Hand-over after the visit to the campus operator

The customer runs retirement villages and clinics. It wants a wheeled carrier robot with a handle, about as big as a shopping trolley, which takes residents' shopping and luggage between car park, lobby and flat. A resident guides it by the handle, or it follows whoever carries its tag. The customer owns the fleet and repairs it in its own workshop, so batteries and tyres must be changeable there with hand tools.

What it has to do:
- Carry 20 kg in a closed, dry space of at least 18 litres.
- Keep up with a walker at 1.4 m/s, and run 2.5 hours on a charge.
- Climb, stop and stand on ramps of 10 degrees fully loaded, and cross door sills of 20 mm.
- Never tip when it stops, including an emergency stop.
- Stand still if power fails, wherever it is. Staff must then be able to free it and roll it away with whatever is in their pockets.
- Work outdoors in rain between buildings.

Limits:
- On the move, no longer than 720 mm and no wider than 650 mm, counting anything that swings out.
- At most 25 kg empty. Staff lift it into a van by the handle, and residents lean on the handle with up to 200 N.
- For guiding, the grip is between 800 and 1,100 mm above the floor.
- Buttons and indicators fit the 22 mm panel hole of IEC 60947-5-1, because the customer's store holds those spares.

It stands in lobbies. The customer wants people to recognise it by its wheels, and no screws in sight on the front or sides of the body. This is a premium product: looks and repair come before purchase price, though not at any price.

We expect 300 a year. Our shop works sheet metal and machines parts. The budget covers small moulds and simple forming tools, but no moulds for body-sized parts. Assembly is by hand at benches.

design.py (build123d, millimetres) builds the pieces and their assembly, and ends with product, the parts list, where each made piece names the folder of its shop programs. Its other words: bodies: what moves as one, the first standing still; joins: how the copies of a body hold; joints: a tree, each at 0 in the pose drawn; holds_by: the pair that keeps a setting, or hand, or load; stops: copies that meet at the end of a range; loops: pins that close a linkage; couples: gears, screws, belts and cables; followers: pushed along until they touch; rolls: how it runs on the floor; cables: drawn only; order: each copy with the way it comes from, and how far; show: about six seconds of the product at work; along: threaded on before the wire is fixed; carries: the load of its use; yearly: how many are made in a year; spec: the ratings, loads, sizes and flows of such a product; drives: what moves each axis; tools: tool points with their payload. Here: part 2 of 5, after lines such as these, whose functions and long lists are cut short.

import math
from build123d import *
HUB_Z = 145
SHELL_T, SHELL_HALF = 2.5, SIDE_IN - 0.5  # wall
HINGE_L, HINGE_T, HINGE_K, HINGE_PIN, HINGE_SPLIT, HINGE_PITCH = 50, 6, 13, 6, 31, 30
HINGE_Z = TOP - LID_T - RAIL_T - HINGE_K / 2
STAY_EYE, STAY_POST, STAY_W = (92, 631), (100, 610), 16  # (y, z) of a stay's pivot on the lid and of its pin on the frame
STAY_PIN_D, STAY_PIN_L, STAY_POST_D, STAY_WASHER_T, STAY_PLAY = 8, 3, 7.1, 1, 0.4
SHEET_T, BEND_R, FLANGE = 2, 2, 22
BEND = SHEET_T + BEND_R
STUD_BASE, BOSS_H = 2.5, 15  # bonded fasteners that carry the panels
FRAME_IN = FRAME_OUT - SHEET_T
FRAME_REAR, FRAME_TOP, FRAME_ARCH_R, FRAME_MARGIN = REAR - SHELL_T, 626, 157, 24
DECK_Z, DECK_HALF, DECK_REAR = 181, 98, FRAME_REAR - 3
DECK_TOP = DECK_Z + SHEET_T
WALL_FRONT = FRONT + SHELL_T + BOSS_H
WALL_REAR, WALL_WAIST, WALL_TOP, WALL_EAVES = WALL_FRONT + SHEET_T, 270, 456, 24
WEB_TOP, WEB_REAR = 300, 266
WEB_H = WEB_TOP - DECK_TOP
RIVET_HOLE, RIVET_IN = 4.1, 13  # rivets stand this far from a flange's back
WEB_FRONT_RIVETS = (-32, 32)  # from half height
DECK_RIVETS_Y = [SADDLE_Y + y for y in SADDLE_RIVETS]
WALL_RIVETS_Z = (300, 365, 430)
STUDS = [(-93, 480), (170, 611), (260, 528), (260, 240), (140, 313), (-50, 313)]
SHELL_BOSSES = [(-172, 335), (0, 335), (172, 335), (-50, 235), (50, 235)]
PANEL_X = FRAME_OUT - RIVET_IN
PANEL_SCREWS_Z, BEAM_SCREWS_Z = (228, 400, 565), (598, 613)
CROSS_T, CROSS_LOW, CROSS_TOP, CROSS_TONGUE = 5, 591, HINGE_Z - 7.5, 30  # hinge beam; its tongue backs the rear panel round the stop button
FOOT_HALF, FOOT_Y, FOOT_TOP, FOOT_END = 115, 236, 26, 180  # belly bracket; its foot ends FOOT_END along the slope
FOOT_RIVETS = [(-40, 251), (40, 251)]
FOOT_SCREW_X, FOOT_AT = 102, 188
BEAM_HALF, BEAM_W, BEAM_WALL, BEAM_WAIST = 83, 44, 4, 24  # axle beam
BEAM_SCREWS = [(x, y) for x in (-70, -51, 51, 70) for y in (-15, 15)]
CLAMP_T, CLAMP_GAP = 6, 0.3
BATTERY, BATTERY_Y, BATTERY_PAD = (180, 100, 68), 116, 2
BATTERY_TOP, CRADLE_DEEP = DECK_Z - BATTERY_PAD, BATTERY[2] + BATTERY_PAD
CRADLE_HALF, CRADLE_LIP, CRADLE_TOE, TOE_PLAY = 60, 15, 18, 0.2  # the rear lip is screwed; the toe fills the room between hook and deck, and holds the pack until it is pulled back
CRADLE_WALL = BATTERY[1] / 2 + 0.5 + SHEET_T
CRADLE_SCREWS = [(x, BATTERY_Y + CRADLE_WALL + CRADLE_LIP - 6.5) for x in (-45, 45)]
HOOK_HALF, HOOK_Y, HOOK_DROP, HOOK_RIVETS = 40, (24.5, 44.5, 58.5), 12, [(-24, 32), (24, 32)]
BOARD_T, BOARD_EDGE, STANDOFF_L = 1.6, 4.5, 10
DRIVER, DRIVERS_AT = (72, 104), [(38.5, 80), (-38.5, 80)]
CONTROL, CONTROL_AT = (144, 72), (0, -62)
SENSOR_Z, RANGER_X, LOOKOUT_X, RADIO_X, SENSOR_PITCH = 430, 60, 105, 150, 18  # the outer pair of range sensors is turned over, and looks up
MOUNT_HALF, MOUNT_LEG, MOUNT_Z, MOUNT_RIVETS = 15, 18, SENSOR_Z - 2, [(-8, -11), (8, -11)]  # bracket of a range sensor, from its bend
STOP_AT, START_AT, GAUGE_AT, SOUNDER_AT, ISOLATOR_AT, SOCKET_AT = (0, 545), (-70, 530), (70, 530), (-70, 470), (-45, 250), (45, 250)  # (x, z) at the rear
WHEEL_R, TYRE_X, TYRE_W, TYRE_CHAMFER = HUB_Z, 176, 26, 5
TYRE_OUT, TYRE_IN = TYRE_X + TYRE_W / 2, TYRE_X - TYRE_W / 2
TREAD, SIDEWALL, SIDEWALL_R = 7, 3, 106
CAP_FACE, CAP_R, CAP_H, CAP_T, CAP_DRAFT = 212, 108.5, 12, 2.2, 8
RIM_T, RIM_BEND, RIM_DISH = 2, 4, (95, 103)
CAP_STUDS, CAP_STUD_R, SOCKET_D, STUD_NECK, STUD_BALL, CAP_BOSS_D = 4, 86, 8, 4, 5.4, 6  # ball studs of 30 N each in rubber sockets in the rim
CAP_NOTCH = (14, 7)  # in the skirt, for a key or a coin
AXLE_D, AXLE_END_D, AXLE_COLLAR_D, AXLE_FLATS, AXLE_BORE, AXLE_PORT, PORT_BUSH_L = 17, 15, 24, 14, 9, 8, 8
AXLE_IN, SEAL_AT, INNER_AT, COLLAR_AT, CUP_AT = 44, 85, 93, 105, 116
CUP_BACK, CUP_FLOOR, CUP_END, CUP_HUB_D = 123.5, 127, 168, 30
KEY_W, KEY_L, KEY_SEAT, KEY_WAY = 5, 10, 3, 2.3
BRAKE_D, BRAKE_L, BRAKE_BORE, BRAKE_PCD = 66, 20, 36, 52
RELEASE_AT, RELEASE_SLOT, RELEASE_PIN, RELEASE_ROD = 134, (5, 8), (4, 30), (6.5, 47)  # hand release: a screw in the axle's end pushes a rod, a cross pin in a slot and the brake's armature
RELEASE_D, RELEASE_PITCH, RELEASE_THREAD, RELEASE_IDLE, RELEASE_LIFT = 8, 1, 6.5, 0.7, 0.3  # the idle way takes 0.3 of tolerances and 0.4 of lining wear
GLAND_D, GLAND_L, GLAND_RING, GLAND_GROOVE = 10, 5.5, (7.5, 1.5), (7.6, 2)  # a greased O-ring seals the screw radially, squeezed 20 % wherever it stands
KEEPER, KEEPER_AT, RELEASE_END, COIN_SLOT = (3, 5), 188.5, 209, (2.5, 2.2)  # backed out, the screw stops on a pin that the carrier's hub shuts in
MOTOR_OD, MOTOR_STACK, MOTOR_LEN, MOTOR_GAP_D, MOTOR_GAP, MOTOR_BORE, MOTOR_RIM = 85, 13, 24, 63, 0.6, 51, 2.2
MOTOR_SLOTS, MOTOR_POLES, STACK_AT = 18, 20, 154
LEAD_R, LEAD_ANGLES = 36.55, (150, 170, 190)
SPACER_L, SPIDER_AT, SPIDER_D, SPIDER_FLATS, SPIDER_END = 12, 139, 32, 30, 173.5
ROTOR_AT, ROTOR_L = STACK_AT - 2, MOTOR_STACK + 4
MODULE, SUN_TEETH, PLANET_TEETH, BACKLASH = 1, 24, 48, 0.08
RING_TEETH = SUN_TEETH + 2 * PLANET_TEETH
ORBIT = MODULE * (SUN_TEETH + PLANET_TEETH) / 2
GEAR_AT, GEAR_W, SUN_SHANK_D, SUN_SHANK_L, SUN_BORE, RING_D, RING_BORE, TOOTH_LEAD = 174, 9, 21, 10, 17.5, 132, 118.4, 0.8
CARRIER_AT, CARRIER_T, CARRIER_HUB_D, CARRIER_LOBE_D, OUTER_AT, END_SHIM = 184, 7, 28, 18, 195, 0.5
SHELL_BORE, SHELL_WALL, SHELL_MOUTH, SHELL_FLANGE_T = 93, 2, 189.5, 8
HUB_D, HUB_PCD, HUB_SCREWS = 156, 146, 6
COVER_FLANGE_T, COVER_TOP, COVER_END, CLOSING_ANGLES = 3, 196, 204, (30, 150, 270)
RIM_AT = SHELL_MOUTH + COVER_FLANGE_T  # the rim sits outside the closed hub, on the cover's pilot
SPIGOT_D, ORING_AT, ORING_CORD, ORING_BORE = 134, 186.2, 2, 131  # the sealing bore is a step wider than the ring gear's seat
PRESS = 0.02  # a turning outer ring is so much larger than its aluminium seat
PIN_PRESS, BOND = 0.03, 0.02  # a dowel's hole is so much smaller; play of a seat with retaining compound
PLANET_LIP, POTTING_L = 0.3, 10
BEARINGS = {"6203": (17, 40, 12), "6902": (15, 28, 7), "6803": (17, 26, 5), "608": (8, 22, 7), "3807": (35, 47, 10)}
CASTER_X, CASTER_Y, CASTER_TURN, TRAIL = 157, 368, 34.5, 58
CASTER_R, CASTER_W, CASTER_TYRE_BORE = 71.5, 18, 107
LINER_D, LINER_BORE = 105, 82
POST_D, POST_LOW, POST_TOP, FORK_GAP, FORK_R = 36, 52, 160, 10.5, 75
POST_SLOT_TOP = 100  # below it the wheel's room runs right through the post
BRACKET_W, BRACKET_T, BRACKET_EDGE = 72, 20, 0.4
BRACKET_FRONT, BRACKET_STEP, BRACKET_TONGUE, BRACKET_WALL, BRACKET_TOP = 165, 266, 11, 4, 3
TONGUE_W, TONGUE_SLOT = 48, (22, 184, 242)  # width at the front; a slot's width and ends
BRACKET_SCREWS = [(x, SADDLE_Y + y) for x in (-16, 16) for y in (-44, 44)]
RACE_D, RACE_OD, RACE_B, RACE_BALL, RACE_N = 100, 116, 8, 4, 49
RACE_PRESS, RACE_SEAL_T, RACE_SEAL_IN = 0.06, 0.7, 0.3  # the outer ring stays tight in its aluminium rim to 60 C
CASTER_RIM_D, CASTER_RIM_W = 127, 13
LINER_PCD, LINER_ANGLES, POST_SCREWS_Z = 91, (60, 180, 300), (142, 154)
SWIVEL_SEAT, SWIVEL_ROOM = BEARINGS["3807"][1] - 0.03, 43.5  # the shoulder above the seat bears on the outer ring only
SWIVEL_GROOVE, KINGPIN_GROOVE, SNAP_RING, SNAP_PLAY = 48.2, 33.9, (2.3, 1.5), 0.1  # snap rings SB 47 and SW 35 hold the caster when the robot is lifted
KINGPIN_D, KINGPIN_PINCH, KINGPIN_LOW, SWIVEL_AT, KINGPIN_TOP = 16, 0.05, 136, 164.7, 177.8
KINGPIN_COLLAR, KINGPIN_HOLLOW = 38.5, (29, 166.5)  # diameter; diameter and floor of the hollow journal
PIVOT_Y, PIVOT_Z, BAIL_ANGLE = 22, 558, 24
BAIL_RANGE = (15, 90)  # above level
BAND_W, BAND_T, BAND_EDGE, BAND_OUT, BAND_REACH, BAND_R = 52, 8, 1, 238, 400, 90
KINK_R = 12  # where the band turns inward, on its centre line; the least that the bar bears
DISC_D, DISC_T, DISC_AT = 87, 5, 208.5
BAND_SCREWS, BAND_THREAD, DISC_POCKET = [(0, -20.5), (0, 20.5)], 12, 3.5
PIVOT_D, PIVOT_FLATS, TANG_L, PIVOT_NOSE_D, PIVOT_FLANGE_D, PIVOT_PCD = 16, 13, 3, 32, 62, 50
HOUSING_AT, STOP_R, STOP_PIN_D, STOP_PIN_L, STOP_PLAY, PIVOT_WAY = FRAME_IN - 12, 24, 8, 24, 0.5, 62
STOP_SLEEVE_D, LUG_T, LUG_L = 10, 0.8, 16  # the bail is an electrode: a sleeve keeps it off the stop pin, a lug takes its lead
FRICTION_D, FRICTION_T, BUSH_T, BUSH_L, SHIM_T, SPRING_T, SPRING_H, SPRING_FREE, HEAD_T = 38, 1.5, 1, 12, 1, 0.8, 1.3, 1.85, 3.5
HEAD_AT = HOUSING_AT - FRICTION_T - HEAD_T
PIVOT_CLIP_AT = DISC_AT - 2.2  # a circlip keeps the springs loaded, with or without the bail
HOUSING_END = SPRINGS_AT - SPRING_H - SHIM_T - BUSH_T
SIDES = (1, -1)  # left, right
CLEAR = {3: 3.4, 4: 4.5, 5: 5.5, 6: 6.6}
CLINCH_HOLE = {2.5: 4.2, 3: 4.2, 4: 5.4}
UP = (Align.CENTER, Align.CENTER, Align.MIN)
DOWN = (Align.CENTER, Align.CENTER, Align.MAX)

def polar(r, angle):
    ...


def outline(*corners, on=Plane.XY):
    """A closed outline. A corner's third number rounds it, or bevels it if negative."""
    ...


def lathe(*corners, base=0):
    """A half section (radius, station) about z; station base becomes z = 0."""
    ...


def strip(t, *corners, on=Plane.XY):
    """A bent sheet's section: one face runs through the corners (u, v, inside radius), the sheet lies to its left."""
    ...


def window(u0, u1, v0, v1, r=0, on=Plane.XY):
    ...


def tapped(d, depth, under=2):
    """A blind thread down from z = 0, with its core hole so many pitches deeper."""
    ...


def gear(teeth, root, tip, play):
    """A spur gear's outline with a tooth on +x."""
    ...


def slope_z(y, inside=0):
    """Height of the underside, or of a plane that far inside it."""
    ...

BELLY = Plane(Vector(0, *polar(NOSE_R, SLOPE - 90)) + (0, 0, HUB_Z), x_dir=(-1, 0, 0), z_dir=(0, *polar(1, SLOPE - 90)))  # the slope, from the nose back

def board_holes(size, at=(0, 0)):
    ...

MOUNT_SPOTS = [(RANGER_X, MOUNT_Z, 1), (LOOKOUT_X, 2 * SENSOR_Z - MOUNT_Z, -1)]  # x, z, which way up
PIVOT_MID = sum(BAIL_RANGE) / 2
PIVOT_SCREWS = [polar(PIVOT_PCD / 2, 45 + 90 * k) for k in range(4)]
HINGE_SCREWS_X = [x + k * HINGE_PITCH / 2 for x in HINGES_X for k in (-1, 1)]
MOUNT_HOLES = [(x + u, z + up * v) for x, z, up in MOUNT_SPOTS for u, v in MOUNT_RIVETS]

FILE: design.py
def make_bulkhead():
    """Its front lies on y = 0."""
    side, top = FRAME_IN - BEND, WALL_TOP - BEND
    with BuildPart() as wall:
        with BuildSketch(Plane.XZ):
            add(outline((0, DECK_TOP), (DECK_HALF, DECK_TOP, 2), (DECK_HALF, WALL_WAIST - 20, 10), (DECK_HALF + 35, WALL_WAIST + 15, 10), (side, WALL_WAIST + 15),
                        (side, top - 2), (side - 2, top - 2, 1), (side - 2, top), (0, top)))
            with Locations(*[(DECK_HALF - RIVET_IN, DECK_TOP + WEB_H / 2 + z) for z in WEB_FRONT_RIVETS], *MOUNT_HOLES):
                Circle(RIVET_HOLE / 2, mode=Mode.SUBTRACT)
            for x, z, up in MOUNT_SPOTS:
                add(window(x - MOUNT_HALF - 1.5, x + MOUNT_HALF + 1.5, z - 4 * up, z + (MOUNT_LEG + 1) * up, 2), mode=Mode.SUBTRACT)
            add(window(16, 154, 303, 388, 15), mode=Mode.SUBTRACT)
            mirror(about=Plane.YZ)
            add(window(-34, 34, 205, 284, 15), mode=Mode.SUBTRACT)
            with Locations(*SHELL_BOSSES, (0, SENSOR_Z)):
                Circle(CLEAR[4] / 2, mode=Mode.SUBTRACT)
            with Locations(*[(s * RADIO_X, SENSOR_Z) for s in SIDES]):
                Circle(4, mode=Mode.SUBTRACT)  # cable way
                with GridLocations(SENSOR_PITCH, 0, 2, 1):
                    Circle(CLEAR[3] / 2, mode=Mode.SUBTRACT)
        extrude(amount=-SHEET_T)
        extrude(strip(SHEET_T, (WALL_EAVES, WALL_TOP), (0, WALL_TOP, BEND_R), (0, top), on=Plane.YZ), side - 2, both=True)
        for s in SIDES:
            section = strip(SHEET_T, (side, 0), (FRAME_IN, 0, BEND_R), (FRAME_IN, FLANGE), on=Plane((0, 0, WALL_WAIST + 15), x_dir=(s, 0, 0), z_dir=(0, 0, s)))
            extrude(section, top - 17 - WALL_WAIST, dir=(0, 0, 1))
        with BuildSketch(Plane.YZ):
            with Locations(*[(RIVET_IN, z) for z in WALL_RIVETS_Z]):
                Circle(RIVET_HOLE / 2)
        extrude(amount=FRAME_IN, both=True, mode=Mode.SUBTRACT)
    return wall.part


def make_left_side_frame():
    """Its outer face lies on x = 0."""
    rear, low, m = FRAME_REAR - BEND, DECK_Z + FLANGE + 8, FRAME_MARGIN
    with BuildPart() as frame:
        with BuildSketch(Plane.YZ):
            add(outline((WALL_FRONT, WALL_WAIST + 15, 3), (0, WALL_WAIST + 15), (0, DECK_Z + BEND), (rear - 2, DECK_Z + BEND, 3), (rear - 2, low, 1), (rear, low), (rear, FRAME_TOP), (WALL_FRONT, FRAME_TOP, 115)))
            with Locations((0, HUB_Z)):
                Circle(FRAME_ARCH_R, mode=Mode.SUBTRACT)
            for box in ((WALL_FRONT + m, rear - m, HUB_Z + FRAME_ARCH_R + m, 514), (PIVOT_Y + 48, rear - m, 542, FRAME_TOP - m - 2), (170, rear - m, low + m / 2, WEB_TOP)):
                add(window(*box, 18), mode=Mode.SUBTRACT)
            with Locations(*[(y, DECK_Z + RIVET_IN) for y in DECK_RIVETS_Y], *[(WALL_FRONT + RIVET_IN, z) for z in WALL_RIVETS_Z]):
                Circle(RIVET_HOLE / 2, mode=Mode.SUBTRACT)
            with Locations(*STUDS):
                Circle(2.5, mode=Mode.SUBTRACT)
            with Locations(STAY_POST):
                Circle(STAY_POST_D / 2, mode=Mode.SUBTRACT)
            with Locations((PIVOT_Y, PIVOT_Z)):
                Circle(PIVOT_NOSE_D / 2 + 0.15, mode=Mode.SUBTRACT)
                with PolarLocations(PIVOT_PCD / 2, 4, PIVOT_MID + 45):
                    Circle(CLINCH_HOLE[4] / 2, mode=Mode.SUBTRACT)
                with PolarLocations(STOP_R, 1, PIVOT_MID):
                    Circle(STOP_SLEEVE_D / 2 + 0.25, mode=Mode.SUBTRACT)
        extrude(amount=-SHEET_T)
        extrude(strip(SHEET_T, (0, rear), (0, FRAME_REAR, BEND_R), (-FLANGE, FRAME_REAR), on=Plane.XY.offset(low)), FRAME_TOP - low)
        for heights, d in ((PANEL_SCREWS_Z, CLINCH_HOLE[4]), (BEAM_SCREWS_Z, CLEAR[4])):
            with Locations(*[(-RIVET_IN, FRAME_REAR, z) for z in heights]):
                Cylinder(d / 2, 2 * BEND, rotation=(90, 0, 0), mode=Mode.SUBTRACT)
    return frame.part


def make_right_side_frame():
    return mirror(make_left_side_frame(), Plane.YZ)


def make_hinge_beam():
    """Its back lies on y = 0."""
    end, button = FRAME_IN - 3, STOP_AT[1]
    with BuildPart() as beam:
        with BuildSketch(Plane.XZ):
            add(outline((0, CROSS_TOP), (end, CROSS_TOP, 2), (end, CROSS_LOW, 2), (100, CROSS_LOW, 20), (CROSS_TONGUE, CROSS_LOW - 35, 10), (CROSS_TONGUE, button - 30, 12), (0, button - 30)))
            mirror(about=Plane.YZ)
            with Locations(STOP_AT):
                RectangleRounded(34, 44, 3, mode=Mode.SUBTRACT)
            with Locations(*[(x, HINGE_Z - HINGE_PITCH / 2) for x in HINGE_SCREWS_X]):
                Circle(2.5, mode=Mode.SUBTRACT)  # M5
            with Locations(*[(s * PANEL_X, z) for s in SIDES for z in BEAM_SCREWS_Z]):
                Circle(2, mode=Mode.SUBTRACT)  # M4
        extrude(amount=CROSS_T)
    return beam.part


def make_belly_bracket():
    inner = BELLY.offset(-SHELL_T)
    toe = inner.from_local_coords((0, FOOT_END, 0))
    with BuildPart() as bracket:
        extrude(strip(SHEET_T, (toe.Y, toe.Z), (FOOT_Y, slope_z(FOOT_Y, SHELL_T), BEND_R), (FOOT_Y, DECK_Z - SHEET_T, BEND_R), (FOOT_Y + FOOT_TOP, DECK_Z - SHEET_T), on=Plane.YZ), FOOT_HALF, both=True)
        with Locations(*[(x, y, DECK_Z) for x, y in FOOT_RIVETS]):
            Cylinder(RIVET_HOLE / 2, 2 * BEND, mode=Mode.SUBTRACT)
        with BuildSketch(inner):
            with Locations((-FOOT_SCREW_X, FOOT_AT), (FOOT_SCREW_X, FOOT_AT)):
                Circle(CLINCH_HOLE[4] / 2)
        extrude(amount=-SHEET_T, mode=Mode.SUBTRACT)
    return bracket.part


def make_cradle():
    """Hangs under z = 0."""
    y, z, end = CRADLE_WALL, -CRADLE_DEEP - SHEET_T, BATTERY[0] / 2 + 0.5 + SHEET_T
    with BuildPart() as cradle:
        extrude(strip(SHEET_T, (-y - CRADLE_TOE, -TOE_PLAY), (-y - CRADLE_TOE, -HOOK_DROP, BEND_R), (-y, -HOOK_DROP, BEND_R), (-y, z, BEND_R), (y, z, BEND_R), (y, -SHEET_T, BEND_R),
                      (y + CRADLE_LIP, -SHEET_T), on=Plane.YZ), CRADLE_HALF, both=True)
        extrude(strip(SHEET_T, (-end, z + 22), (-end, z, BEND_R), (end, z, BEND_R), (end, z + 22), on=Plane.XZ), 15, both=True)
        with Locations(*[(u, v - BATTERY_Y) for u, v in CRADLE_SCREWS]):
            Cylinder(CLEAR[4] / 2, 2 * BEND, mode=Mode.SUBTRACT)
        extrude(window(-42, 42, -30, 30, 10, on=Plane.XY.offset(z)), SHEET_T, mode=Mode.SUBTRACT)
        extrude(window(-42, 42, z + 18, -24, 10, on=Plane.XZ), y, both=True, mode=Mode.SUBTRACT)
    return cradle.part


def make_cradle_hook():
    """Hangs under z = 0."""
    front, web, tip = HOOK_Y
    with BuildPart() as hook:
        extrude(strip(SHEET_T, (tip, -HOOK_DROP), (web, -HOOK_DROP, BEND_R), (web, 0, BEND_R), (front, 0), on=Plane.YZ), HOOK_HALF, both=True)
        with Locations(*HOOK_RIVETS):
            Cylinder(RIVET_HOLE / 2, 2 * BEND, mode=Mode.SUBTRACT)
    return hook.part


BEAM_LOW, BEAM_TOP, BEAM_THREAD = CLAMP_GAP - AXLE_FLATS / 2, DECK_Z - HUB_Z, 13


def beam_outline():
    return window(-BEAM_HALF, BEAM_HALF, -BEAM_W / 2, BEAM_W / 2, 3)


def beam_window():
    return window(2 - AXLE_IN, AXLE_IN - 2, BEAM_WALL - BEAM_W / 2, BEAM_W / 2 - BEAM_WALL, 8)


def beam_pocket(side):
    return window(side * (AXLE_IN + 2), side * (BEAM_HALF - BEAM_WALL), -8.5, 8.5, 7)


def make_axle_beam():
    """Carries both axles in one slot; the axle's line is x."""
    with BuildPart() as beam:
        extrude(Plane.XY.offset(BEAM_LOW) * beam_outline(), BEAM_TOP - BEAM_LOW)
        extrude(window(-AXLE_IN, AXLE_IN, BEAM_LOW, BEAM_TOP - BEAM_WAIST, on=Plane.XZ), BEAM_W, both=True, mode=Mode.SUBTRACT)
        extrude(window(-AXLE_D / 2, AXLE_D / 2, BEAM_LOW, AXLE_FLATS / 2, on=Plane.YZ), BEAM_HALF, both=True, mode=Mode.SUBTRACT)
        extrude(beam_window(), BEAM_TOP, mode=Mode.SUBTRACT)
        for s in SIDES:
            extrude(Plane.XY.offset(BEAM_TOP) * beam_pocket(s), -BEAM_WAIST, mode=Mode.SUBTRACT)
        with Locations(*[Location((x, y, z), (flip, 0, 0)) for x, y in BEAM_SCREWS for z, flip in ((BEAM_TOP, 0), (BEAM_LOW, 180))]):
            add(tapped(6, BEAM_THREAD), mode=Mode.SUBTRACT)
    return beam.part


def make_clamp_plate():
    with BuildPart() as plate:
        with BuildSketch():
            add(window(AXLE_IN - 2, BEAM_HALF, -BEAM_W / 2 - 3, BEAM_W / 2 + 3, 5))
            with Locations(*[p for p in BEAM_SCREWS if p[0] > 0]):
                Circle(CLEAR[6] / 2, mode=Mode.SUBTRACT)
        extrude(amount=-CLAMP_T)
    return plate.part


# ---- Hub motor, all of it; z runs outward along the axle
BEARING_END = OUTER_AT + BEARINGS["6902"][2]
GLAND_AT = BEARING_END - 1
AXLE_END = GLAND_AT + GLAND_L
KEYS_AT = [(CUP_AT + 0.5 + KEY_L / 2, AXLE_D), (CARRIER_AT + 0.3 + KEY_L / 2, AXLE_END_D)]
PORT_AT, AXLE_BORE_END = (COLLAR_AT + CUP_AT) / 2, CUP_AT - 1
RELEASE_PIN_AT, RELEASE_BORE = RELEASE_AT + RELEASE_LIFT, RELEASE_D - RELEASE_PITCH
RELEASE_ROD_AT = RELEASE_PIN_AT + RELEASE_PIN[0] / 2
RELEASE_TIP, RELEASE_FLOOR = RELEASE_ROD_AT + RELEASE_ROD[1] + RELEASE_IDLE, RELEASE_AT + 1


def axle_section():
    r, bonded, end, collar = AXLE_D / 2 - 0.005, (AXLE_D - BOND) / 2, AXLE_END_D / 2 - 0.005, AXLE_COLLAR_D / 2
    return lathe((0, AXLE_BORE_END), (AXLE_BORE / 2, AXLE_BORE_END), (AXLE_BORE / 2, AXLE_IN), (r, AXLE_IN, -1), (r, COLLAR_AT), (collar, COLLAR_AT, -0.5), (collar, CUP_AT, -0.5),
                 (bonded, CUP_AT), (bonded, CUP_FLOOR), (8.1, CUP_FLOOR), (8.1, CUP_FLOOR + 1.1), (bonded, CUP_FLOOR + 1.1),  # groove for a circlip DIN 471 17 x 1
                 (bonded, CARRIER_AT, -0.3), (end, CARRIER_AT), (end, AXLE_END, -0.5), (GLAND_D / 2, AXLE_END, -0.5), (GLAND_D / 2, GLAND_AT),
                 (RELEASE_D / 2, GLAND_AT), (RELEASE_D / 2, GLAND_AT - RELEASE_THREAD),  # M8 x 1
                 (RELEASE_BORE / 2, GLAND_AT - RELEASE_THREAD), (RELEASE_BORE / 2, RELEASE_FLOOR), (0, RELEASE_FLOOR - RELEASE_BORE / 2 * math.tan(math.radians(20))), base=AXLE_IN)


def release_slot(at):
    """The cross pin's way, across x; it leaves the pin 1.7 to follow the armature outward."""
    return Plane.YZ * Pos(0, at) * Rot(0, 0, 90) * SlotOverall(*RELEASE_SLOT[::-1], mode=Mode.PRIVATE)


def make_axle():
    slot = release_slot(RELEASE_AT - AXLE_IN)
    with BuildPart() as axle:
        revolve(axle_section(), Axis.Z)
        for s in SIDES:
            extrude(window(-AXLE_D, AXLE_D, s * AXLE_FLATS / 2, s * AXLE_D), BEAM_HALF + 0.5 - AXLE_IN, mode=Mode.SUBTRACT)
        for at, d in KEYS_AT:  # keyways DIN 6885
            with BuildSketch(Plane.XZ.offset(KEY_SEAT - d / 2)):
                with Locations((0, at - AXLE_IN)):
                    SlotOverall(KEY_L, KEY_W, rotation=90)
            extrude(amount=-KEY_W, mode=Mode.SUBTRACT)
        extrude(slot, AXLE_D, both=True, mode=Mode.SUBTRACT)
        with Locations((0, 0, PORT_AT - AXLE_IN)):
            Cylinder(AXLE_PORT / 2, 2 * AXLE_COLLAR_D, rotation=(0, 90, 0), mode=Mode.SUBTRACT)
        with Locations(Location((0, 0, KEEPER_AT - AXLE_IN), (90, 0, 0))):
            Cylinder((KEEPER[0] - PIN_PRESS) / 2, AXLE_D, align=UP, mode=Mode.SUBTRACT)
    return axle.part


RELEASE_WAY, RELEASE_NOSE_D, RELEASE_WAIST_D, RELEASE_NECK = 1.4, 6.6, 4.4, 1.5  # how far the screw could go in; the nose has the diameter of the thread's relief
WAIST_AT, THREAD_AT, PLUG_AT = KEEPER_AT - KEEPER[0] / 2, GLAND_AT - RELEASE_THREAD + RELEASE_WAY, GLAND_AT + RELEASE_WAY
WAIST_END, GLAND_RING_AT = WAIST_AT + KEEPER[0] + RELEASE_WAY, PLUG_AT + 1


def release_screw_section():
    r, nose, waist, plug, (groove, wide) = RELEASE_D / 2, RELEASE_NOSE_D / 2, RELEASE_WAIST_D / 2, GLAND_D / 2 - 0.05, GLAND_GROOVE
    return lathe((0, RELEASE_TIP), (nose, RELEASE_TIP, -0.4), (nose, WAIST_AT), (waist, WAIST_AT), (waist, WAIST_END), (nose, WAIST_END), (nose, THREAD_AT), (r, THREAD_AT + r - nose),
                 (r, PLUG_AT - RELEASE_NECK), (nose, PLUG_AT - RELEASE_NECK), (nose, PLUG_AT), (plug, PLUG_AT, -0.3), (plug, GLAND_RING_AT), (groove / 2, GLAND_RING_AT),
                 (groove / 2, GLAND_RING_AT + wide), (plug, GLAND_RING_AT + wide), (plug, RELEASE_END, -0.3), (0, RELEASE_END), base=RELEASE_TIP)


def make_release_screw():
    wide, deep = COIN_SLOT
    with BuildPart() as screw:  # M8 x 1; one turn with a coin frees the wheel
        revolve(release_screw_section(), Axis.Z)
        extrude(window(-GLAND_D, GLAND_D, -wide / 2, wide / 2, on=Plane.XY.offset(RELEASE_END - RELEASE_TIP)), -deep, mode=Mode.SUBTRACT)
    return screw.part


def release_rod_section():
    d, long = RELEASE_ROD
    return lathe((0, 0), (d / 2, 0, -0.4), (d / 2, long, -0.4), (0, long))


def make_release_rod():
    with BuildPart() as rod:  # faced to length within 0.05
        revolve(release_rod_section(), Axis.Z)
    return rod.part


def keyway(d):
    return window(-KEY_W / 2, KEY_W / 2, 0, d / 2 + KEY_WAY)


def stator_cup_section():
    seat = MOTOR_OD / 2 + 0.025
    return lathe((AXLE_D / 2, CUP_AT, -0.5), (CUP_HUB_D / 2, CUP_AT, -0.5), (CUP_HUB_D / 2, CUP_BACK), (43, CUP_BACK, -0.5), (43, STACK_AT - 5), (44.5, STACK_AT - 3.5), (44.5, CUP_END, -0.3),
                 (seat, CUP_END, -0.5), (seat, STACK_AT), (41.3, STACK_AT), (41.3, CUP_FLOOR), (AXLE_D / 2, CUP_FLOOR), base=CUP_AT)


CUP_HOLES = [(polar(BRAKE_PCD / 2, 90 + 120 * k), CLEAR[3]) for k in range(3)] + [(polar(LEAD_R, a), 5) for a in LEAD_ANGLES] + [((36, 0), 7)]


def make_stator_cup():
    with BuildPart() as cup:
        revolve(stator_cup_section(), Axis.Z)
        extrude(keyway(AXLE_D), CUP_FLOOR - CUP_AT, mode=Mode.SUBTRACT)
        for at, d in CUP_HOLES:
            with Locations(at):
                Cylinder(d / 2, CUP_FLOOR - CUP_AT, align=UP, mode=Mode.SUBTRACT)
    return cup.part


def spacer_section():
    return lathe((AXLE_D / 2 + 0.05, 0), (9.9, 0), (9.9, SPACER_L), (AXLE_D / 2 + 0.05, SPACER_L))


def make_spacer():
    slot = release_slot(SPACER_L / 2)
    with BuildPart() as spacer:
        revolve(spacer_section(), Axis.Z)
        extrude(slot, AXLE_D, both=True, mode=Mode.SUBTRACT)
    return spacer.part


SPACERS_AT = [CUP_FLOOR + 1 + k * (SPACER_L + BEARINGS["6803"][2]) for k in (0, 1)]
ROTOR_BEARINGS_AT = [at + SPACER_L for at in SPACERS_AT]
SPIDER_FLATS_L = 9


def rotor_hub_section():
    bore, seat, floor = (BEARINGS["6803"][1] + BOND) / 2, MOTOR_BORE / 2 - 0.015, ROTOR_BEARINGS_AT[1] + BEARINGS["6803"][2]
    shoulder = ROTOR_AT + ROTOR_L
    return lathe((bore, SPIDER_AT, -0.4), (SPIDER_D / 2, SPIDER_AT, -1.6), (SPIDER_D / 2, ROTOR_AT), (seat, ROTOR_AT, -0.5), (seat, shoulder), (27, shoulder), (27, shoulder + 2, -0.3),
                 (15, shoulder + 2), (15, SPIDER_END, -0.3), (SUN_SHANK_D / 2, SPIDER_END, -0.5), (SUN_SHANK_D / 2, floor), (bore, floor), base=SPIDER_AT)


def make_rotor_hub():
    with BuildPart() as hub:
        revolve(rotor_hub_section(), Axis.Z)
        for s in SIDES:  # flats that drive the brake disc
            extrude(window(-SPIDER_D, SPIDER_D, s * SPIDER_FLATS / 2, s * SPIDER_D), SPIDER_FLATS_L, mode=Mode.SUBTRACT)
    return hub.part


def tooth_gaps(teeth):
    r = MODULE * teeth / 2
    return Face(Wire.make_circle(r + 2 * MODULE)) - gear(teeth, r - 1.25 * MODULE, r + MODULE + 0.1, BACKLASH)


def sun_section():
    tip, shank = MODULE * (SUN_TEETH / 2 + 1), SUN_SHANK_D / 2 + 0.025  # knurled, pressed into the rotor hub
    start = SPIDER_END - GEAR_AT
    return lathe((SUN_BORE / 2, -SUN_SHANK_L), (shank, -SUN_SHANK_L, -0.4), (shank, start), (tip, start, -0.3), (tip, GEAR_W, -TOOTH_LEAD), (SUN_BORE / 2, GEAR_W))


def make_sun_gear():
    with BuildPart() as sun:
        revolve(sun_section(), Axis.Z)
        extrude(tooth_gaps(SUN_TEETH).faces(), GEAR_W, both=True, mode=Mode.SUBTRACT)
    return sun.part


PLANET_SEAT, PLANET_FLOOR = BEARINGS["608"][1] - 0.08, (GEAR_W - BEARINGS["608"][2]) / 2


def planet_section():
    """The bearing snaps in behind a lip, since acetal creeps out of a plain press fit."""
    tip, seat, lip, top = MODULE * (PLANET_TEETH / 2 + 1), PLANET_SEAT / 2, BEARINGS["608"][1] / 2 - PLANET_LIP, GEAR_W - PLANET_FLOOR
    return lathe((9.5, 0), (tip, 0, -TOOTH_LEAD), (tip, GEAR_W), (lip, GEAR_W, -0.5), (lip, top), (seat, top), (seat, PLANET_FLOOR), (9.5, PLANET_FLOOR))


def make_planet_gear():
    with BuildPart() as planet:
        revolve(planet_section(), Axis.Z)
        extrude(tooth_gaps(PLANET_TEETH).faces(), GEAR_W, both=True, mode=Mode.SUBTRACT)
    return planet.part


def ring_section():
    outer = RING_D / 2 + 0.04  # knurled, pressed into the hub shell
    return lathe((RING_BORE / 2, 0), (outer, 0, -0.6), (outer, GEAR_W, -0.3), (RING_BORE / 2, GEAR_W, -TOOTH_LEAD))


def ring_teeth():
    return gear(RING_TEETH, RING_BORE / 2 - 0.2, MODULE * (RING_TEETH / 2 + 1.25), -BACKLASH)


def make_ring_gear():
    with BuildPart() as ring:
        revolve(ring_section(), Axis.Z)
        extrude(ring_teeth(), GEAR_W, dir=(0, 0, 1), mode=Mode.SUBTRACT)
    return ring.part


PLANET_ANGLES = (30, 150, 270)
CARRIER_BOSS_D, CARRIER_NOSE_D, CARRIER_NOSE_H, LEAD_IN = 12, 19, 1.8, 0.3
CARRIER_BOSS_H, CARRIER_H = CARRIER_AT - GEAR_AT - GEAR_W + PLANET_FLOOR, OUTER_AT - END_SHIM - CARRIER_AT


def carrier_outline():
    return outline(*[polar(ORBIT + CARRIER_LOBE_D, a) + (CARRIER_LOBE_D / 2,) for a in PLANET_ANGLES])


def make_carrier():
    with BuildPart() as carrier:
        extrude(carrier_outline(), CARRIER_T)
        Cylinder(CARRIER_HUB_D / 2, CARRIER_H - CARRIER_NOSE_H, align=UP)
        Cylinder(CARRIER_NOSE_D / 2, CARRIER_H, align=UP)  # bears through the shim on the bearing's inner ring only
        with PolarLocations(ORBIT, 3, PLANET_ANGLES[0]):
            Cylinder(CARRIER_BOSS_D / 2, CARRIER_BOSS_H, align=DOWN)
        with Locations(*[(*polar(ORBIT, a), CARRIER_T) for a in PLANET_ANGLES]):  # a flat ram presses the pins in until they are flush
            CounterSinkHole((BEARINGS["608"][0] - PIN_PRESS) / 2, BEARINGS["608"][0] / 2 + LEAD_IN, counter_sink_angle=90)
        Cylinder(AXLE_END_D / 2, CARRIER_H, align=UP, mode=Mode.SUBTRACT)
        extrude(keyway(AXLE_END_D), CARRIER_H, mode=Mode.SUBTRACT)
    return carrier.part


HUB_HOLES, CLOSING_HOLES = ([polar(HUB_PCD / 2, a) for a in angles] for angles in (range(0, 360, 360 // HUB_SCREWS), CLOSING_ANGLES))

def hub_shell_section():
    seat, bore, skin, step = (BEARINGS["6203"][1] - PRESS) / 2, SHELL_BORE / 2, SHELL_BORE / 2 + SHELL_WALL, GEAR_AT - 1.5
    flange = SHELL_MOUTH - SHELL_FLANGE_T
    return lathe((15, SEAL_AT, -0.6), (23.5, SEAL_AT, -0.5), (23.5, COLLAR_AT - 3, 1), (skin, COLLAR_AT - 3, -1), (skin, step - 3, 2), (RING_D / 2 + 3, step - 3, -1), (RING_D / 2 + 3, flange),
                 (HUB_D / 2, flange, -0.5), (HUB_D / 2, SHELL_MOUTH, -0.5), (SPIGOT_D / 2, SHELL_MOUTH, -0.8), (SPIGOT_D / 2, GEAR_AT + GEAR_W), (RING_D / 2, GEAR_AT + GEAR_W, -0.6),
                 (RING_D / 2, GEAR_AT), (62.5, GEAR_AT), (62.5, step), (bore, step, -0.5), (bore, COLLAR_AT), (seat, COLLAR_AT, -0.5), (seat, INNER_AT), (15, INNER_AT), base=SEAL_AT)


def make_hub_shell():
    with BuildPart() as shell:
        revolve(hub_shell_section(), Axis.Z)
        for places, d in ((HUB_HOLES, 5), (CLOSING_HOLES, 4)):  # M5, M4
            with Locations(*[(*p, SHELL_MOUTH - SEAL_AT) for p in places]):
                Cylinder(d / 2, SHELL_FLANGE_T, align=DOWN, mode=Mode.SUBTRACT)
    return shell.part


COVER_SPIGOT = GEAR_AT + GEAR_W + 0.5
COVER_WAY = 25.5  # its lip bears on the bearing's outer ring only


def hub_cover_section():
    spigot, seat, floor, groove = SPIGOT_D / 2 - 0.02, (BEARINGS["6902"][1] - PRESS) / 2, COVER_TOP - 2.5, ORING_BORE / 2 - 0.1
    return lathe((63, COVER_SPIGOT), (spigot, COVER_SPIGOT, -0.5), (spigot, ORING_AT - 1.3), (groove, ORING_AT - 1.3), (groove, ORING_AT + 1.35), (spigot, ORING_AT + 1.35), (spigot, SHELL_MOUTH),
                 (HUB_D / 2, SHELL_MOUTH), (HUB_D / 2, RIM_AT, -0.3), (spigot, RIM_AT), (spigot, COVER_TOP, -1), (18, COVER_TOP, 1), (18, COVER_END, -0.5), (COVER_WAY / 2, COVER_END),
                 (COVER_WAY / 2, BEARING_END), (seat, BEARING_END), (seat, floor, -0.5), (63, floor), base=COVER_SPIGOT)


def make_hub_cover():
    with BuildPart() as cover:
        revolve(hub_cover_section(), Axis.Z)
        with Locations(*HUB_HOLES):
            Cylinder(CLEAR[5] / 2, COVER_END - COVER_SPIGOT, align=UP, mode=Mode.SUBTRACT)
        with Locations(*[(*p, RIM_AT - COVER_SPIGOT) for p in CLOSING_HOLES]):  # these keep the hub shut while the wheel is off
            CounterSinkHole(CLEAR[4] / 2, 4.55, counter_sink_angle=90)
    return cover.part


# ---- Wheel
RIM_R, RIM_FACE, RIM_SEAT = WHEEL_R - TREAD, TYRE_OUT - SIDEWALL, RIM_AT + RIM_T
CAP_SPOTS = [polar(CAP_STUD_R, 360 * k / CAP_STUDS) for k in range(CAP_STUDS)]
SOCKET_LIP, STUD_COLLAR = 1.5, 2
CAP_BOSS_AT = RIM_SEAT + SOCKET_LIP + STUD_COLLAR


def rim_line():
    """The rim's outboard face, from its edge to its bore."""
    return [(RIM_R, TYRE_IN - TYRE_X), (RIM_R, RIM_FACE - TYRE_X, RIM_BEND), (RIM_DISH[1], RIM_FACE - TYRE_X, RIM_BEND), (RIM_DISH[0], RIM_SEAT - TYRE_X, RIM_BEND), (SPIGOT_D / 2 + 0.1, RIM_SEAT - TYRE_X)]


def make_rim():
    with BuildPart() as rim:
        revolve(strip(RIM_T, *rim_line(), on=Plane.XZ), Axis.Z)
        for places, d in ((HUB_HOLES, CLEAR[5]), (CAP_SPOTS, SOCKET_D)):
            with Locations(*places):
                Cylinder(d / 2, TYRE_W, align=UP, mode=Mode.SUBTRACT)
    return rim.part


def tyre_section():
    return lathe((RIM_R, TYRE_IN), (WHEEL_R, TYRE_IN, -TYRE_CHAMFER), (WHEEL_R, TYRE_OUT, -TYRE_CHAMFER), (SIDEWALL_R + 0.2, TYRE_OUT, 1.5), (SIDEWALL_R, RIM_FACE),
                 (RIM_R, RIM_FACE, RIM_BEND + RIM_T), base=TYRE_X)


def make_tyre():
    with BuildPart() as tyre:
        revolve(tyre_section(), Axis.Z)
    return tyre.part


def hub_cap_section():
    """Its face lies on z = 0; a ring bears on the hub cover's boss and shuts in the release screw and the bearing."""
    out, under = CAP_H * math.tan(math.radians(CAP_DRAFT)), CAP_FACE - CAP_T
    return lathe((0, CAP_FACE), (CAP_R, CAP_FACE, 1.5), (CAP_R + out, CAP_FACE - CAP_H + 0.8), (CAP_R + out, CAP_FACE - CAP_H), (CAP_R + out - 2, CAP_FACE - CAP_H), (CAP_R - 1.7, under, 0.6),
                 (16.2, under, 0.6), (16.1, COVER_END), (15, COVER_END), (14.9, under, 0.6), (0, under), base=CAP_FACE)


def cap_notch():
    wide, high = CAP_NOTCH
    return Solid.extrude(outline((-wide / 2 - 1, -CAP_H - 1), (wide / 2 + 1, -CAP_H - 1), (wide / 2, high - CAP_H, 2), (-wide / 2, high - CAP_H, 2), on=Plane.YZ.offset(5 - CAP_R)), (-10, 0, 0))


def make_hub_cap():
    high = CAP_FACE - CAP_T - CAP_BOSS_AT
    with BuildPart() as cap:
        revolve(hub_cap_section(), Axis.Z)
        add(cap_notch(), mode=Mode.SUBTRACT)
        with Locations(*[(*p, -CAP_T) for p in CAP_SPOTS]):
            Cone(CAP_BOSS_D / 2, CAP_BOSS_D / 2 + 0.15, high, align=DOWN)
            Cone(1.25, 1.12, high, align=DOWN, mode=Mode.SUBTRACT)
    return cap.part


# ---- Caster; a wheel's z is its axis, x points to the post, y up
def fork_half():
    """Half the hubless ring with half the post, above z = 0."""
    with BuildPart() as half:
        with Locations(Location((TRAIL, POST_LOW - CASTER_R, 0), (-90, 0, 0))):
            Cylinder(POST_D / 2, POST_TOP - POST_LOW, align=UP)
        split(bisect_by=Plane.XY)
        Cylinder(LINER_D / 2, CASTER_W / 2, align=UP)
        revolve(lathe((RACE_D / 2 - 0.01, 0), (FORK_R, 0), (FORK_R, FORK_GAP), (LINER_D / 2, FORK_GAP), (LINER_D / 2, RACE_B / 2), (RACE_D / 2 - 0.01, RACE_B / 2)), Axis.Z, mode=Mode.SUBTRACT)
        extrude(window(TRAIL, TRAIL + POST_D, POST_LOW - CASTER_R, POST_SLOT_TOP - CASTER_R), FORK_GAP, mode=Mode.SUBTRACT)
        revolve(lathe((0, 0), (LINER_BORE / 2 + 0.3, 0), (LINER_BORE / 2, 0.3), (LINER_BORE / 2, POST_D), (0, POST_D)), Axis.Z, mode=Mode.SUBTRACT)
        with Locations(Location((TRAIL, KINGPIN_LOW - CASTER_R, 0), (-90, 0, 0))):  # seat of the kingpin
            Cylinder(KINGPIN_D / 2, POST_TOP - KINGPIN_LOW, align=UP, mode=Mode.SUBTRACT)
            Sphere(KINGPIN_D / 2, arc_size1=-90, arc_size2=0, align=DOWN, mode=Mode.SUBTRACT)
    return half.part


LINER_SCREWS = [polar(LINER_PCD / 2, a) for a in LINER_ANGLES]
POST_SCREWS = [(TRAIL, z - CASTER_R) for z in POST_SCREWS_Z]
LINER_SEAT, POST_SEAT = 5.5, 12  # of the screw heads, from the parting face
FORK_THREADS = (LINER_SCREWS, 3, 5.5), (POST_SCREWS, 4, 14.2)  # places, size, depth
CHEEK_BORES = (LINER_SCREWS, 3, 6, LINER_SEAT), (POST_SCREWS, 4, 8, POST_SEAT)  # places, size, counterbore, seat


def make_caster_fork():
    with BuildPart() as fork:
        add(fork_half())
        for places, d, depth in FORK_THREADS:
            with Locations(*[Location(p, (180, 0, 0)) for p in places]):
                add(tapped(d, depth), mode=Mode.SUBTRACT)
    return fork.part


def make_caster_cheek():
    with BuildPart() as cheek:
        add(mirror(fork_half(), Plane.XY, mode=Mode.PRIVATE))
        for places, d, head, seat in CHEEK_BORES:
            with Locations(*[(*p, -seat) for p in places]):
                Cylinder(CLEAR[d] / 2, seat, align=UP, mode=Mode.SUBTRACT)
                Cylinder(head / 2, POST_D, align=DOWN, mode=Mode.SUBTRACT)
    return cheek.part


def caster_rim_section():
    w, seat = CASTER_RIM_W / 2, (RACE_OD - RACE_PRESS) / 2
    return lathe((seat, -w, -0.4), (CASTER_RIM_D / 2, -w, -0.5), (CASTER_RIM_D / 2, w, -0.5), (CASTER_TYRE_BORE / 2, w), (CASTER_TYRE_BORE / 2, RACE_B / 2), (seat, RACE_B / 2))


def make_caster_rim():
    with BuildPart() as rim:
        revolve(caster_rim_section(), Axis.Z)
    return rim.part


def caster_tyre_section():
    w, core, rim = CASTER_W / 2, CASTER_RIM_W / 2, CASTER_RIM_D / 2
    return lathe((RACE_OD / 2 + 0.5, -w), (CASTER_R, -w, 1), (CASTER_R, w, 1), (CASTER_TYRE_BORE / 2, w), (CASTER_TYRE_BORE / 2, core), (rim, core, -0.5), (rim, -core, -0.5), (RACE_OD / 2 + 0.5, -core))


def make_caster_tyre():
    with BuildPart() as tyre:
        revolve(caster_tyre_section(), Axis.Z)
    return tyre.part


def retainer_section():
    tight = RACE_OD / 2 + 0.04
    return lathe((CASTER_TYRE_BORE / 2, -CASTER_W / 2), (tight, -CASTER_W / 2), (tight, -RACE_B / 2, -0.4), (CASTER_TYRE_BORE / 2, -RACE_B / 2))


def make_retainer():
    with BuildPart() as ring:  # knurled and pressed in behind the bearing
        revolve(retainer_section(), Axis.Z)
    return ring.part


SWIVEL_TOP, SWIVEL_FLOOR = SWIVEL_AT + BEARINGS["3807"][2], KINGPIN_TOP + 0.7
BRACKET_LOW, SNAP_GROOVE = DECK_Z - BRACKET_T, SNAP_RING[1] + SNAP_PLAY


def kingpin_section():
    shank, journal, collar, groove = (KINGPIN_D + KINGPIN_PINCH) / 2, BEARINGS["3807"][0] / 2 - 0.005, KINGPIN_COLLAR / 2, KINGPIN_GROOVE / 2
    bore, floor = KINGPIN_HOLLOW
    return lathe((0, KINGPIN_LOW), (shank, KINGPIN_LOW, -0.5), (shank, BRACKET_LOW, BRACKET_LOW - POST_TOP), (collar, BRACKET_LOW, -2), (collar, SWIVEL_AT), (journal, SWIVEL_AT), (journal, SWIVEL_TOP),
                 (groove, SWIVEL_TOP), (groove, SWIVEL_TOP + SNAP_GROOVE), (journal, SWIVEL_TOP + SNAP_GROOVE), (journal, KINGPIN_TOP, -0.3), (bore / 2, KINGPIN_TOP), (bore / 2, floor), (0, floor), base=KINGPIN_LOW)


def make_kingpin():
    with BuildPart() as pin:  # pinched between fork and cheek, whose screws pass through it
        revolve(kingpin_section(), Axis.Z)
        with Locations(*[(0, 0, z - KINGPIN_LOW) for z in POST_SCREWS_Z]):
            Cylinder(CLEAR[4] / 2, 2 * KINGPIN_D, rotation=(90, 0, 0), mode=Mode.SUBTRACT)
    return pin.part


def bracket_outline():
    w, front, root = BRACKET_W / 2, BRACKET_FRONT - CASTER_Y, BRACKET_SCREWS[1][1] - CASTER_Y
    return outline((-TONGUE_W / 2, front, 6), (TONGUE_W / 2, front, 6), (w, root, 20), (w, w, w), (-w, w, w), (-w, root, 20))


def bracket_pocket():
    w = BRACKET_W / 2 - BRACKET_WALL
    return window(-w, w, BRACKET_STEP - CASTER_Y + 8, -SWIVEL_GROOVE / 2 - BRACKET_WALL, 8)


def tongue_slot():
    wide, front, rear = TONGUE_SLOT
    return window(-wide / 2, wide / 2, front - CASTER_Y, rear - CASTER_Y, 8)


def make_caster_bracket():
    """Its top lies on z = 0, the swivel on the z axis."""
    with BuildPart() as bracket:
        extrude(bracket_outline(), -BRACKET_T)
        with BuildSketch(Plane.XY.offset(-BRACKET_TONGUE)):
            add(window(-BRACKET_W, BRACKET_W, BRACKET_FRONT - CASTER_Y - 1, BRACKET_STEP - CASTER_Y))
        extrude(amount=-BRACKET_T, mode=Mode.SUBTRACT)
        extrude(Plane.XY.offset(-BRACKET_TOP) * bracket_pocket(), -BRACKET_T, mode=Mode.SUBTRACT)
        extrude(tongue_slot(), -BRACKET_T, mode=Mode.SUBTRACT)
        levels = bracket.faces().filter_by(Plane.XY).sort_by(Axis.Z)
        chamfer(levels[0].edges() + levels[-1].edges(), BRACKET_EDGE)
        seat, groove, room, low = SWIVEL_SEAT / 2, SWIVEL_GROOVE / 2, SWIVEL_ROOM / 2, SWIVEL_AT - SNAP_GROOVE
        revolve(lathe((0, BRACKET_LOW), (seat + 0.4, BRACKET_LOW), (seat, BRACKET_LOW + 0.4), (seat, low), (groove, low), (groove, SWIVEL_AT), (seat, SWIVEL_AT),
                      (seat, SWIVEL_TOP), (room, SWIVEL_TOP), (room, SWIVEL_FLOOR), (0, SWIVEL_FLOOR), base=DECK_Z), Axis.Z, mode=Mode.SUBTRACT)
        with Locations(*[(x, y - CASTER_Y) for x, y in BRACKET_SCREWS]):
            Cylinder(3, BRACKET_T, align=DOWN, mode=Mode.SUBTRACT)  # M6
    return bracket.part


# ---- Bail
def band_line():
    """The centre line's corners on the left half, from the disc to the grip."""
    x = BAND_OUT - BAND_T / 2
    return [(DISC_AT + DISC_T, 0), (x, 0, KINK_R), (x, BAND_REACH - BAND_T / 2, BAND_R)]


def make_bail():
    """The pivots lie on the x axis, the grip toward +y."""
    end, h = DISC_AT + DISC_T, BAND_T / 2
    half = [(end, -h), (BAND_OUT, -h, KINK_R - h), (BAND_OUT, BAND_REACH, BAND_R - h)]
    with BuildPart() as bail:
        extrude(strip(BAND_T, *half, *[(-x, *rest) for x, *rest in half[::-1]]), BAND_W / 2, both=True)
        sides = bail.faces().filter_by(Plane.XY).edges()
        fillet([e for e in sides if abs(abs(e.center().X) - end) > 0.01], BAND_EDGE)
        with Locations(*[Location((s * end, u, v), (0, -90 * s, 0)) for s in SIDES for u, v in [(0, 0)] + BAND_SCREWS]):
            add(tapped(4, BAND_THREAD), mode=Mode.SUBTRACT)
    return bail.part


def tang_pocket():
    return window(-PIVOT_FLATS / 2, PIVOT_FLATS / 2, -PIVOT_FLATS / 2, PIVOT_FLATS / 2, 2)


def stop_slot():
    sweep = BAIL_RANGE[1] - BAIL_RANGE[0] - math.degrees(STOP_PLAY / STOP_R)
    with BuildSketch() as slot:
        SlotArc(Edge.make_three_point_arc(*[polar(STOP_R, a) for a in (-sweep / 2, 0, sweep / 2)]), STOP_SLEEVE_D + STOP_PLAY)
    return slot.sketch


def pivot_disc_section():
    return lathe((CLEAR[4] / 2, 0), (DISC_D / 2, 0), (DISC_D / 2, DISC_T, -0.4), (CLEAR[4] / 2, DISC_T))


def make_pivot_disc():
    """Its back lies on z = 0, the bail leaves toward +x."""
    with BuildPart() as disc:
        revolve(pivot_disc_section(), Axis.Z)
        for pocket in (tang_pocket(), stop_slot()):
            extrude(pocket, DISC_POCKET, dir=(0, 0, 1), mode=Mode.SUBTRACT)
        with Locations(*[Location(p, (180, 0, 0)) for p in BAND_SCREWS]):
            CounterSinkHole(CLEAR[4] / 2, 4.55, counter_sink_angle=90)
    return disc.part


def pivot_housing_section():
    bore = PIVOT_D / 2 + 1  # for a flanged bush 16 x 18 x 12
    return lathe((bore, HOUSING_AT, -0.3), (PIVOT_FLANGE_D / 2, HOUSING_AT, -0.5), (PIVOT_FLANGE_D / 2, FRAME_IN, -0.5), (PIVOT_NOSE_D / 2, FRAME_IN), (PIVOT_NOSE_D / 2, HOUSING_END, -0.3),
                 (bore, HOUSING_END, -0.5), base=HOUSING_AT)


def make_pivot_housing():
    with BuildPart() as housing:
        revolve(pivot_housing_section(), Axis.Z)
        with Locations(*PIVOT_SCREWS):
            Cylinder(CLEAR[4] / 2, FRAME_IN - HOUSING_AT, align=UP, mode=Mode.SUBTRACT)
        with Locations(Location((STOP_R, 0, 0), (180, 0, 0))):  # a flat ram presses the stop pin in on the bench, until it is flush
            CounterSinkHole((STOP_PIN_D - PIN_PRESS) / 2, STOP_PIN_D / 2 + LEAD_IN, counter_sink_angle=90)
    return housing.part


TANG_W = PIVOT_FLATS - 0.04


def pivot_shaft_section():
    r, bore = PIVOT_D / 2 - 0.025, CLEAR[4] / 2
    return lathe((bore, HEAD_AT), (FRICTION_D / 2, HEAD_AT, -0.5), (FRICTION_D / 2, HEAD_AT + HEAD_T, -0.3), (r, HEAD_AT + HEAD_T),
                 (r, PIVOT_CLIP_AT - 0.1), (7.6, PIVOT_CLIP_AT - 0.1), (7.6, PIVOT_CLIP_AT + 1), (r, PIVOT_CLIP_AT + 1),  # groove for a circlip DIN 471 16 x 1
                 (r, DISC_AT + TANG_L, -0.8), (bore, DISC_AT + TANG_L), base=HEAD_AT)


def make_pivot_shaft():
    with BuildPart() as shaft:
        revolve(pivot_shaft_section(), Axis.Z)
        with BuildSketch(Plane.XY.offset(DISC_AT - HEAD_AT)):
            Circle(PIVOT_D)
            Rectangle(TANG_W, TANG_W, mode=Mode.SUBTRACT)
        extrude(amount=TANG_L, mode=Mode.SUBTRACT)
    return shaft.part


def make_friction_washer():
    with BuildPart() as washer:
        with BuildSketch():
            Circle(FRICTION_D / 2)
            Circle(PIVOT_D / 2 + 0.2, mode=Mode.SUBTRACT)
        extrude(amount=FRICTION_T)
    return washer.part


# ---- Circuit boards
def bare_board(size):
    with BuildPart() as board:
        with BuildSketch():
            RectangleRounded(*size, 3)
            with Locations(*board_holes(size)):
                Circle(1.6, mode=Mode.SUBTRACT)
        extrude(amount=BOARD_T)
    return board.part


def make_driver_board():
    return bare_board(DRIVER)


def make_control_board():
    return bare_board(CONTROL)


def turned(*corners):
    with BuildPart() as part:
        revolve(lathe(*corners), Axis.Z)
    return part.part


def make_ring(bore, od, wide, edge=0):
    return turned((bore / 2, 0), (od / 2, 0, -edge), (od / 2, wide, -edge), (bore / 2, wide))


def make_screw(kind, d, length):
    """ISO 4762 cap, ISO 7380 button or ISO 10642 countersunk."""
    r, tip = d / 2, min(0.12 * d, 0.6)
    if kind == "cap":
        wide, top, key = {3: 5.5, 4: 7, 5: 8.5, 6: 10}[d] / 2, d, {3: 2.5, 4: 3, 5: 4, 6: 5}[d]
        head = [(r, 0), (wide, 0), (wide, top, -0.08 * d), (0, top)]
    elif kind == "button":
        wide, top, key = {2.5: 4.7, 3: 5.7, 4: 7.6, 5: 9.5}[d] / 2, 0.55 * d, {2.5: 1.5, 3: 2, 4: 2.5, 5: 3}[d]
        head = [(r, 0), (wide, 0), (wide, 0.15 * top), (0.72 * wide, 0.72 * top), (0.4 * wide, top), (0, top)]
    else:
        wide, top, key = 1.12 * d, 0, {4: 2.5, 5: 3}[d]
        head = [(r, r - wide), (wide, 0), (0, 0)]
    with BuildPart() as screw:
        revolve(lathe((0, -length), (r, -length, -tip), *head), Axis.Z)
        with BuildSketch(Plane.XY.offset(top)):
            RegularPolygon(key / 2, 6, major_radius=False)
        extrude(amount=-(0.55 if kind == "cap" else 0.35) * d, mode=Mode.SUBTRACT)
    return screw.part


def make_dowel(d, length):
    return turned((0, 0), (d / 2, 0, -d / 10), (d / 2, length, -d / 10), (0, length))


def make_rivet(grip):
    """As set, its head on z = 0."""
    back = -grip
    return turned((0, 0.5), (1.2, 0.5), (1.2, 1.7), (2.7, 1.4), (4.2, 0.6), (4.2, 0), (2, 0), (2, back), (2.9, back - 0.5), (2.9, back - 2), (2.1, back - 4), (1.8, back - 5.6, 1), (0, back - 5.6))


def make_clinch_nut():
    return turned((2, -0.9), (2.7, -0.9), (2.7, 0), (3.95, 0), (3.95, 2), (2, 2))


def make_bonding_stud():
    return turned((0, 0), (10, 0), (10, STUD_BASE), (2, STUD_BASE), (2, STUD_BASE + 8, -0.4), (0, STUD_BASE + 8))


def make_bonding_nut():
    return turned((2, 0), (8, 0), (8, 1.2), (3.5, 1.2), (3.5, BOSS_H), (2, BOSS_H))


def make_flange_nut():
    with BuildPart() as nut:
        with BuildSketch():
            RegularPolygon(3.5, 6, major_radius=False)
        extrude(amount=4.6)
        revolve(lathe((0, 0), (5, 0), (5, 0.8), (3.5, 1.5), (0, 1.5)), Axis.Z)
        Cylinder(2, 4.6, align=UP, mode=Mode.SUBTRACT)
    return nut.part


def make_lock_nut():
    with BuildPart() as nut:
        with BuildSketch():
            RegularPolygon(3.5, 6, major_radius=False)
        extrude(amount=3.2)
        revolve(lathe((0, 3.2), (3.3, 3.2), (3.3, 5, -0.5), (0, 5)), Axis.Z)
        Cylinder(2, 5, align=UP, mode=Mode.SUBTRACT)
    return nut.part


def make_circlip(groove, lug, back):
    """DIN 471, 1 thick, sprung into its groove."""
    inner, gap, wide = groove / 2, 3.3, 3.4
    with BuildPart() as ring:
        with BuildSketch():
            with Locations((0, 0.2 * back)):
                Circle(inner + 0.8 * back)
            Rectangle(gap + 2 * wide, inner + lug, align=(Align.CENTER, Align.MAX))
            Circle(inner + lug, mode=Mode.INTERSECT)
            Circle(inner, mode=Mode.SUBTRACT)
            Rectangle(gap, inner + 2 * lug, align=(Align.CENTER, Align.MAX), mode=Mode.SUBTRACT)
            with Locations((0, 2.3 - inner - lug)):
                with GridLocations(gap + wide, 0, 2, 1):
                    Circle(0.85, mode=Mode.SUBTRACT)
        extrude(amount=1)
    return ring.part


def make_snap_ring(bore):
    """Of flat wire, sprung into its groove."""
    wide, thick = SNAP_RING
    with BuildPart() as ring:
        revolve(window(bore / 2, bore / 2 + wide, 0, thick, on=Plane.XZ), Axis.Z, 345)
    return ring.part


def make_key():
    with BuildPart() as key:
        with BuildSketch(Plane.XZ):
            SlotOverall(KEY_L, KEY_W, rotation=90)
        extrude(amount=-KEY_W)
    return key.part


def make_inner_ring(size):
    d, od, wide = BEARINGS[size]
    return make_ring(d, d + 0.32 * (od - d), wide)


def make_outer_ring(size):
    d, od, wide = BEARINGS[size]
    return make_ring(d + 0.32 * (od - d) + 0.4, od, wide, 0.3)


RACE_PITCH = (RACE_D + RACE_OD) / 2


def make_race_ring(bore, od):
    with BuildPart() as ring:
        with BuildSketch(Plane.XZ):
            add(window(bore / 2, od / 2, 0, RACE_B, -0.04 * RACE_B))
            with Locations((RACE_PITCH / 2, RACE_B / 2)):
                Circle(0.52 * RACE_BALL, mode=Mode.SUBTRACT)
        revolve(axis=Axis.Z)
    return ring.part
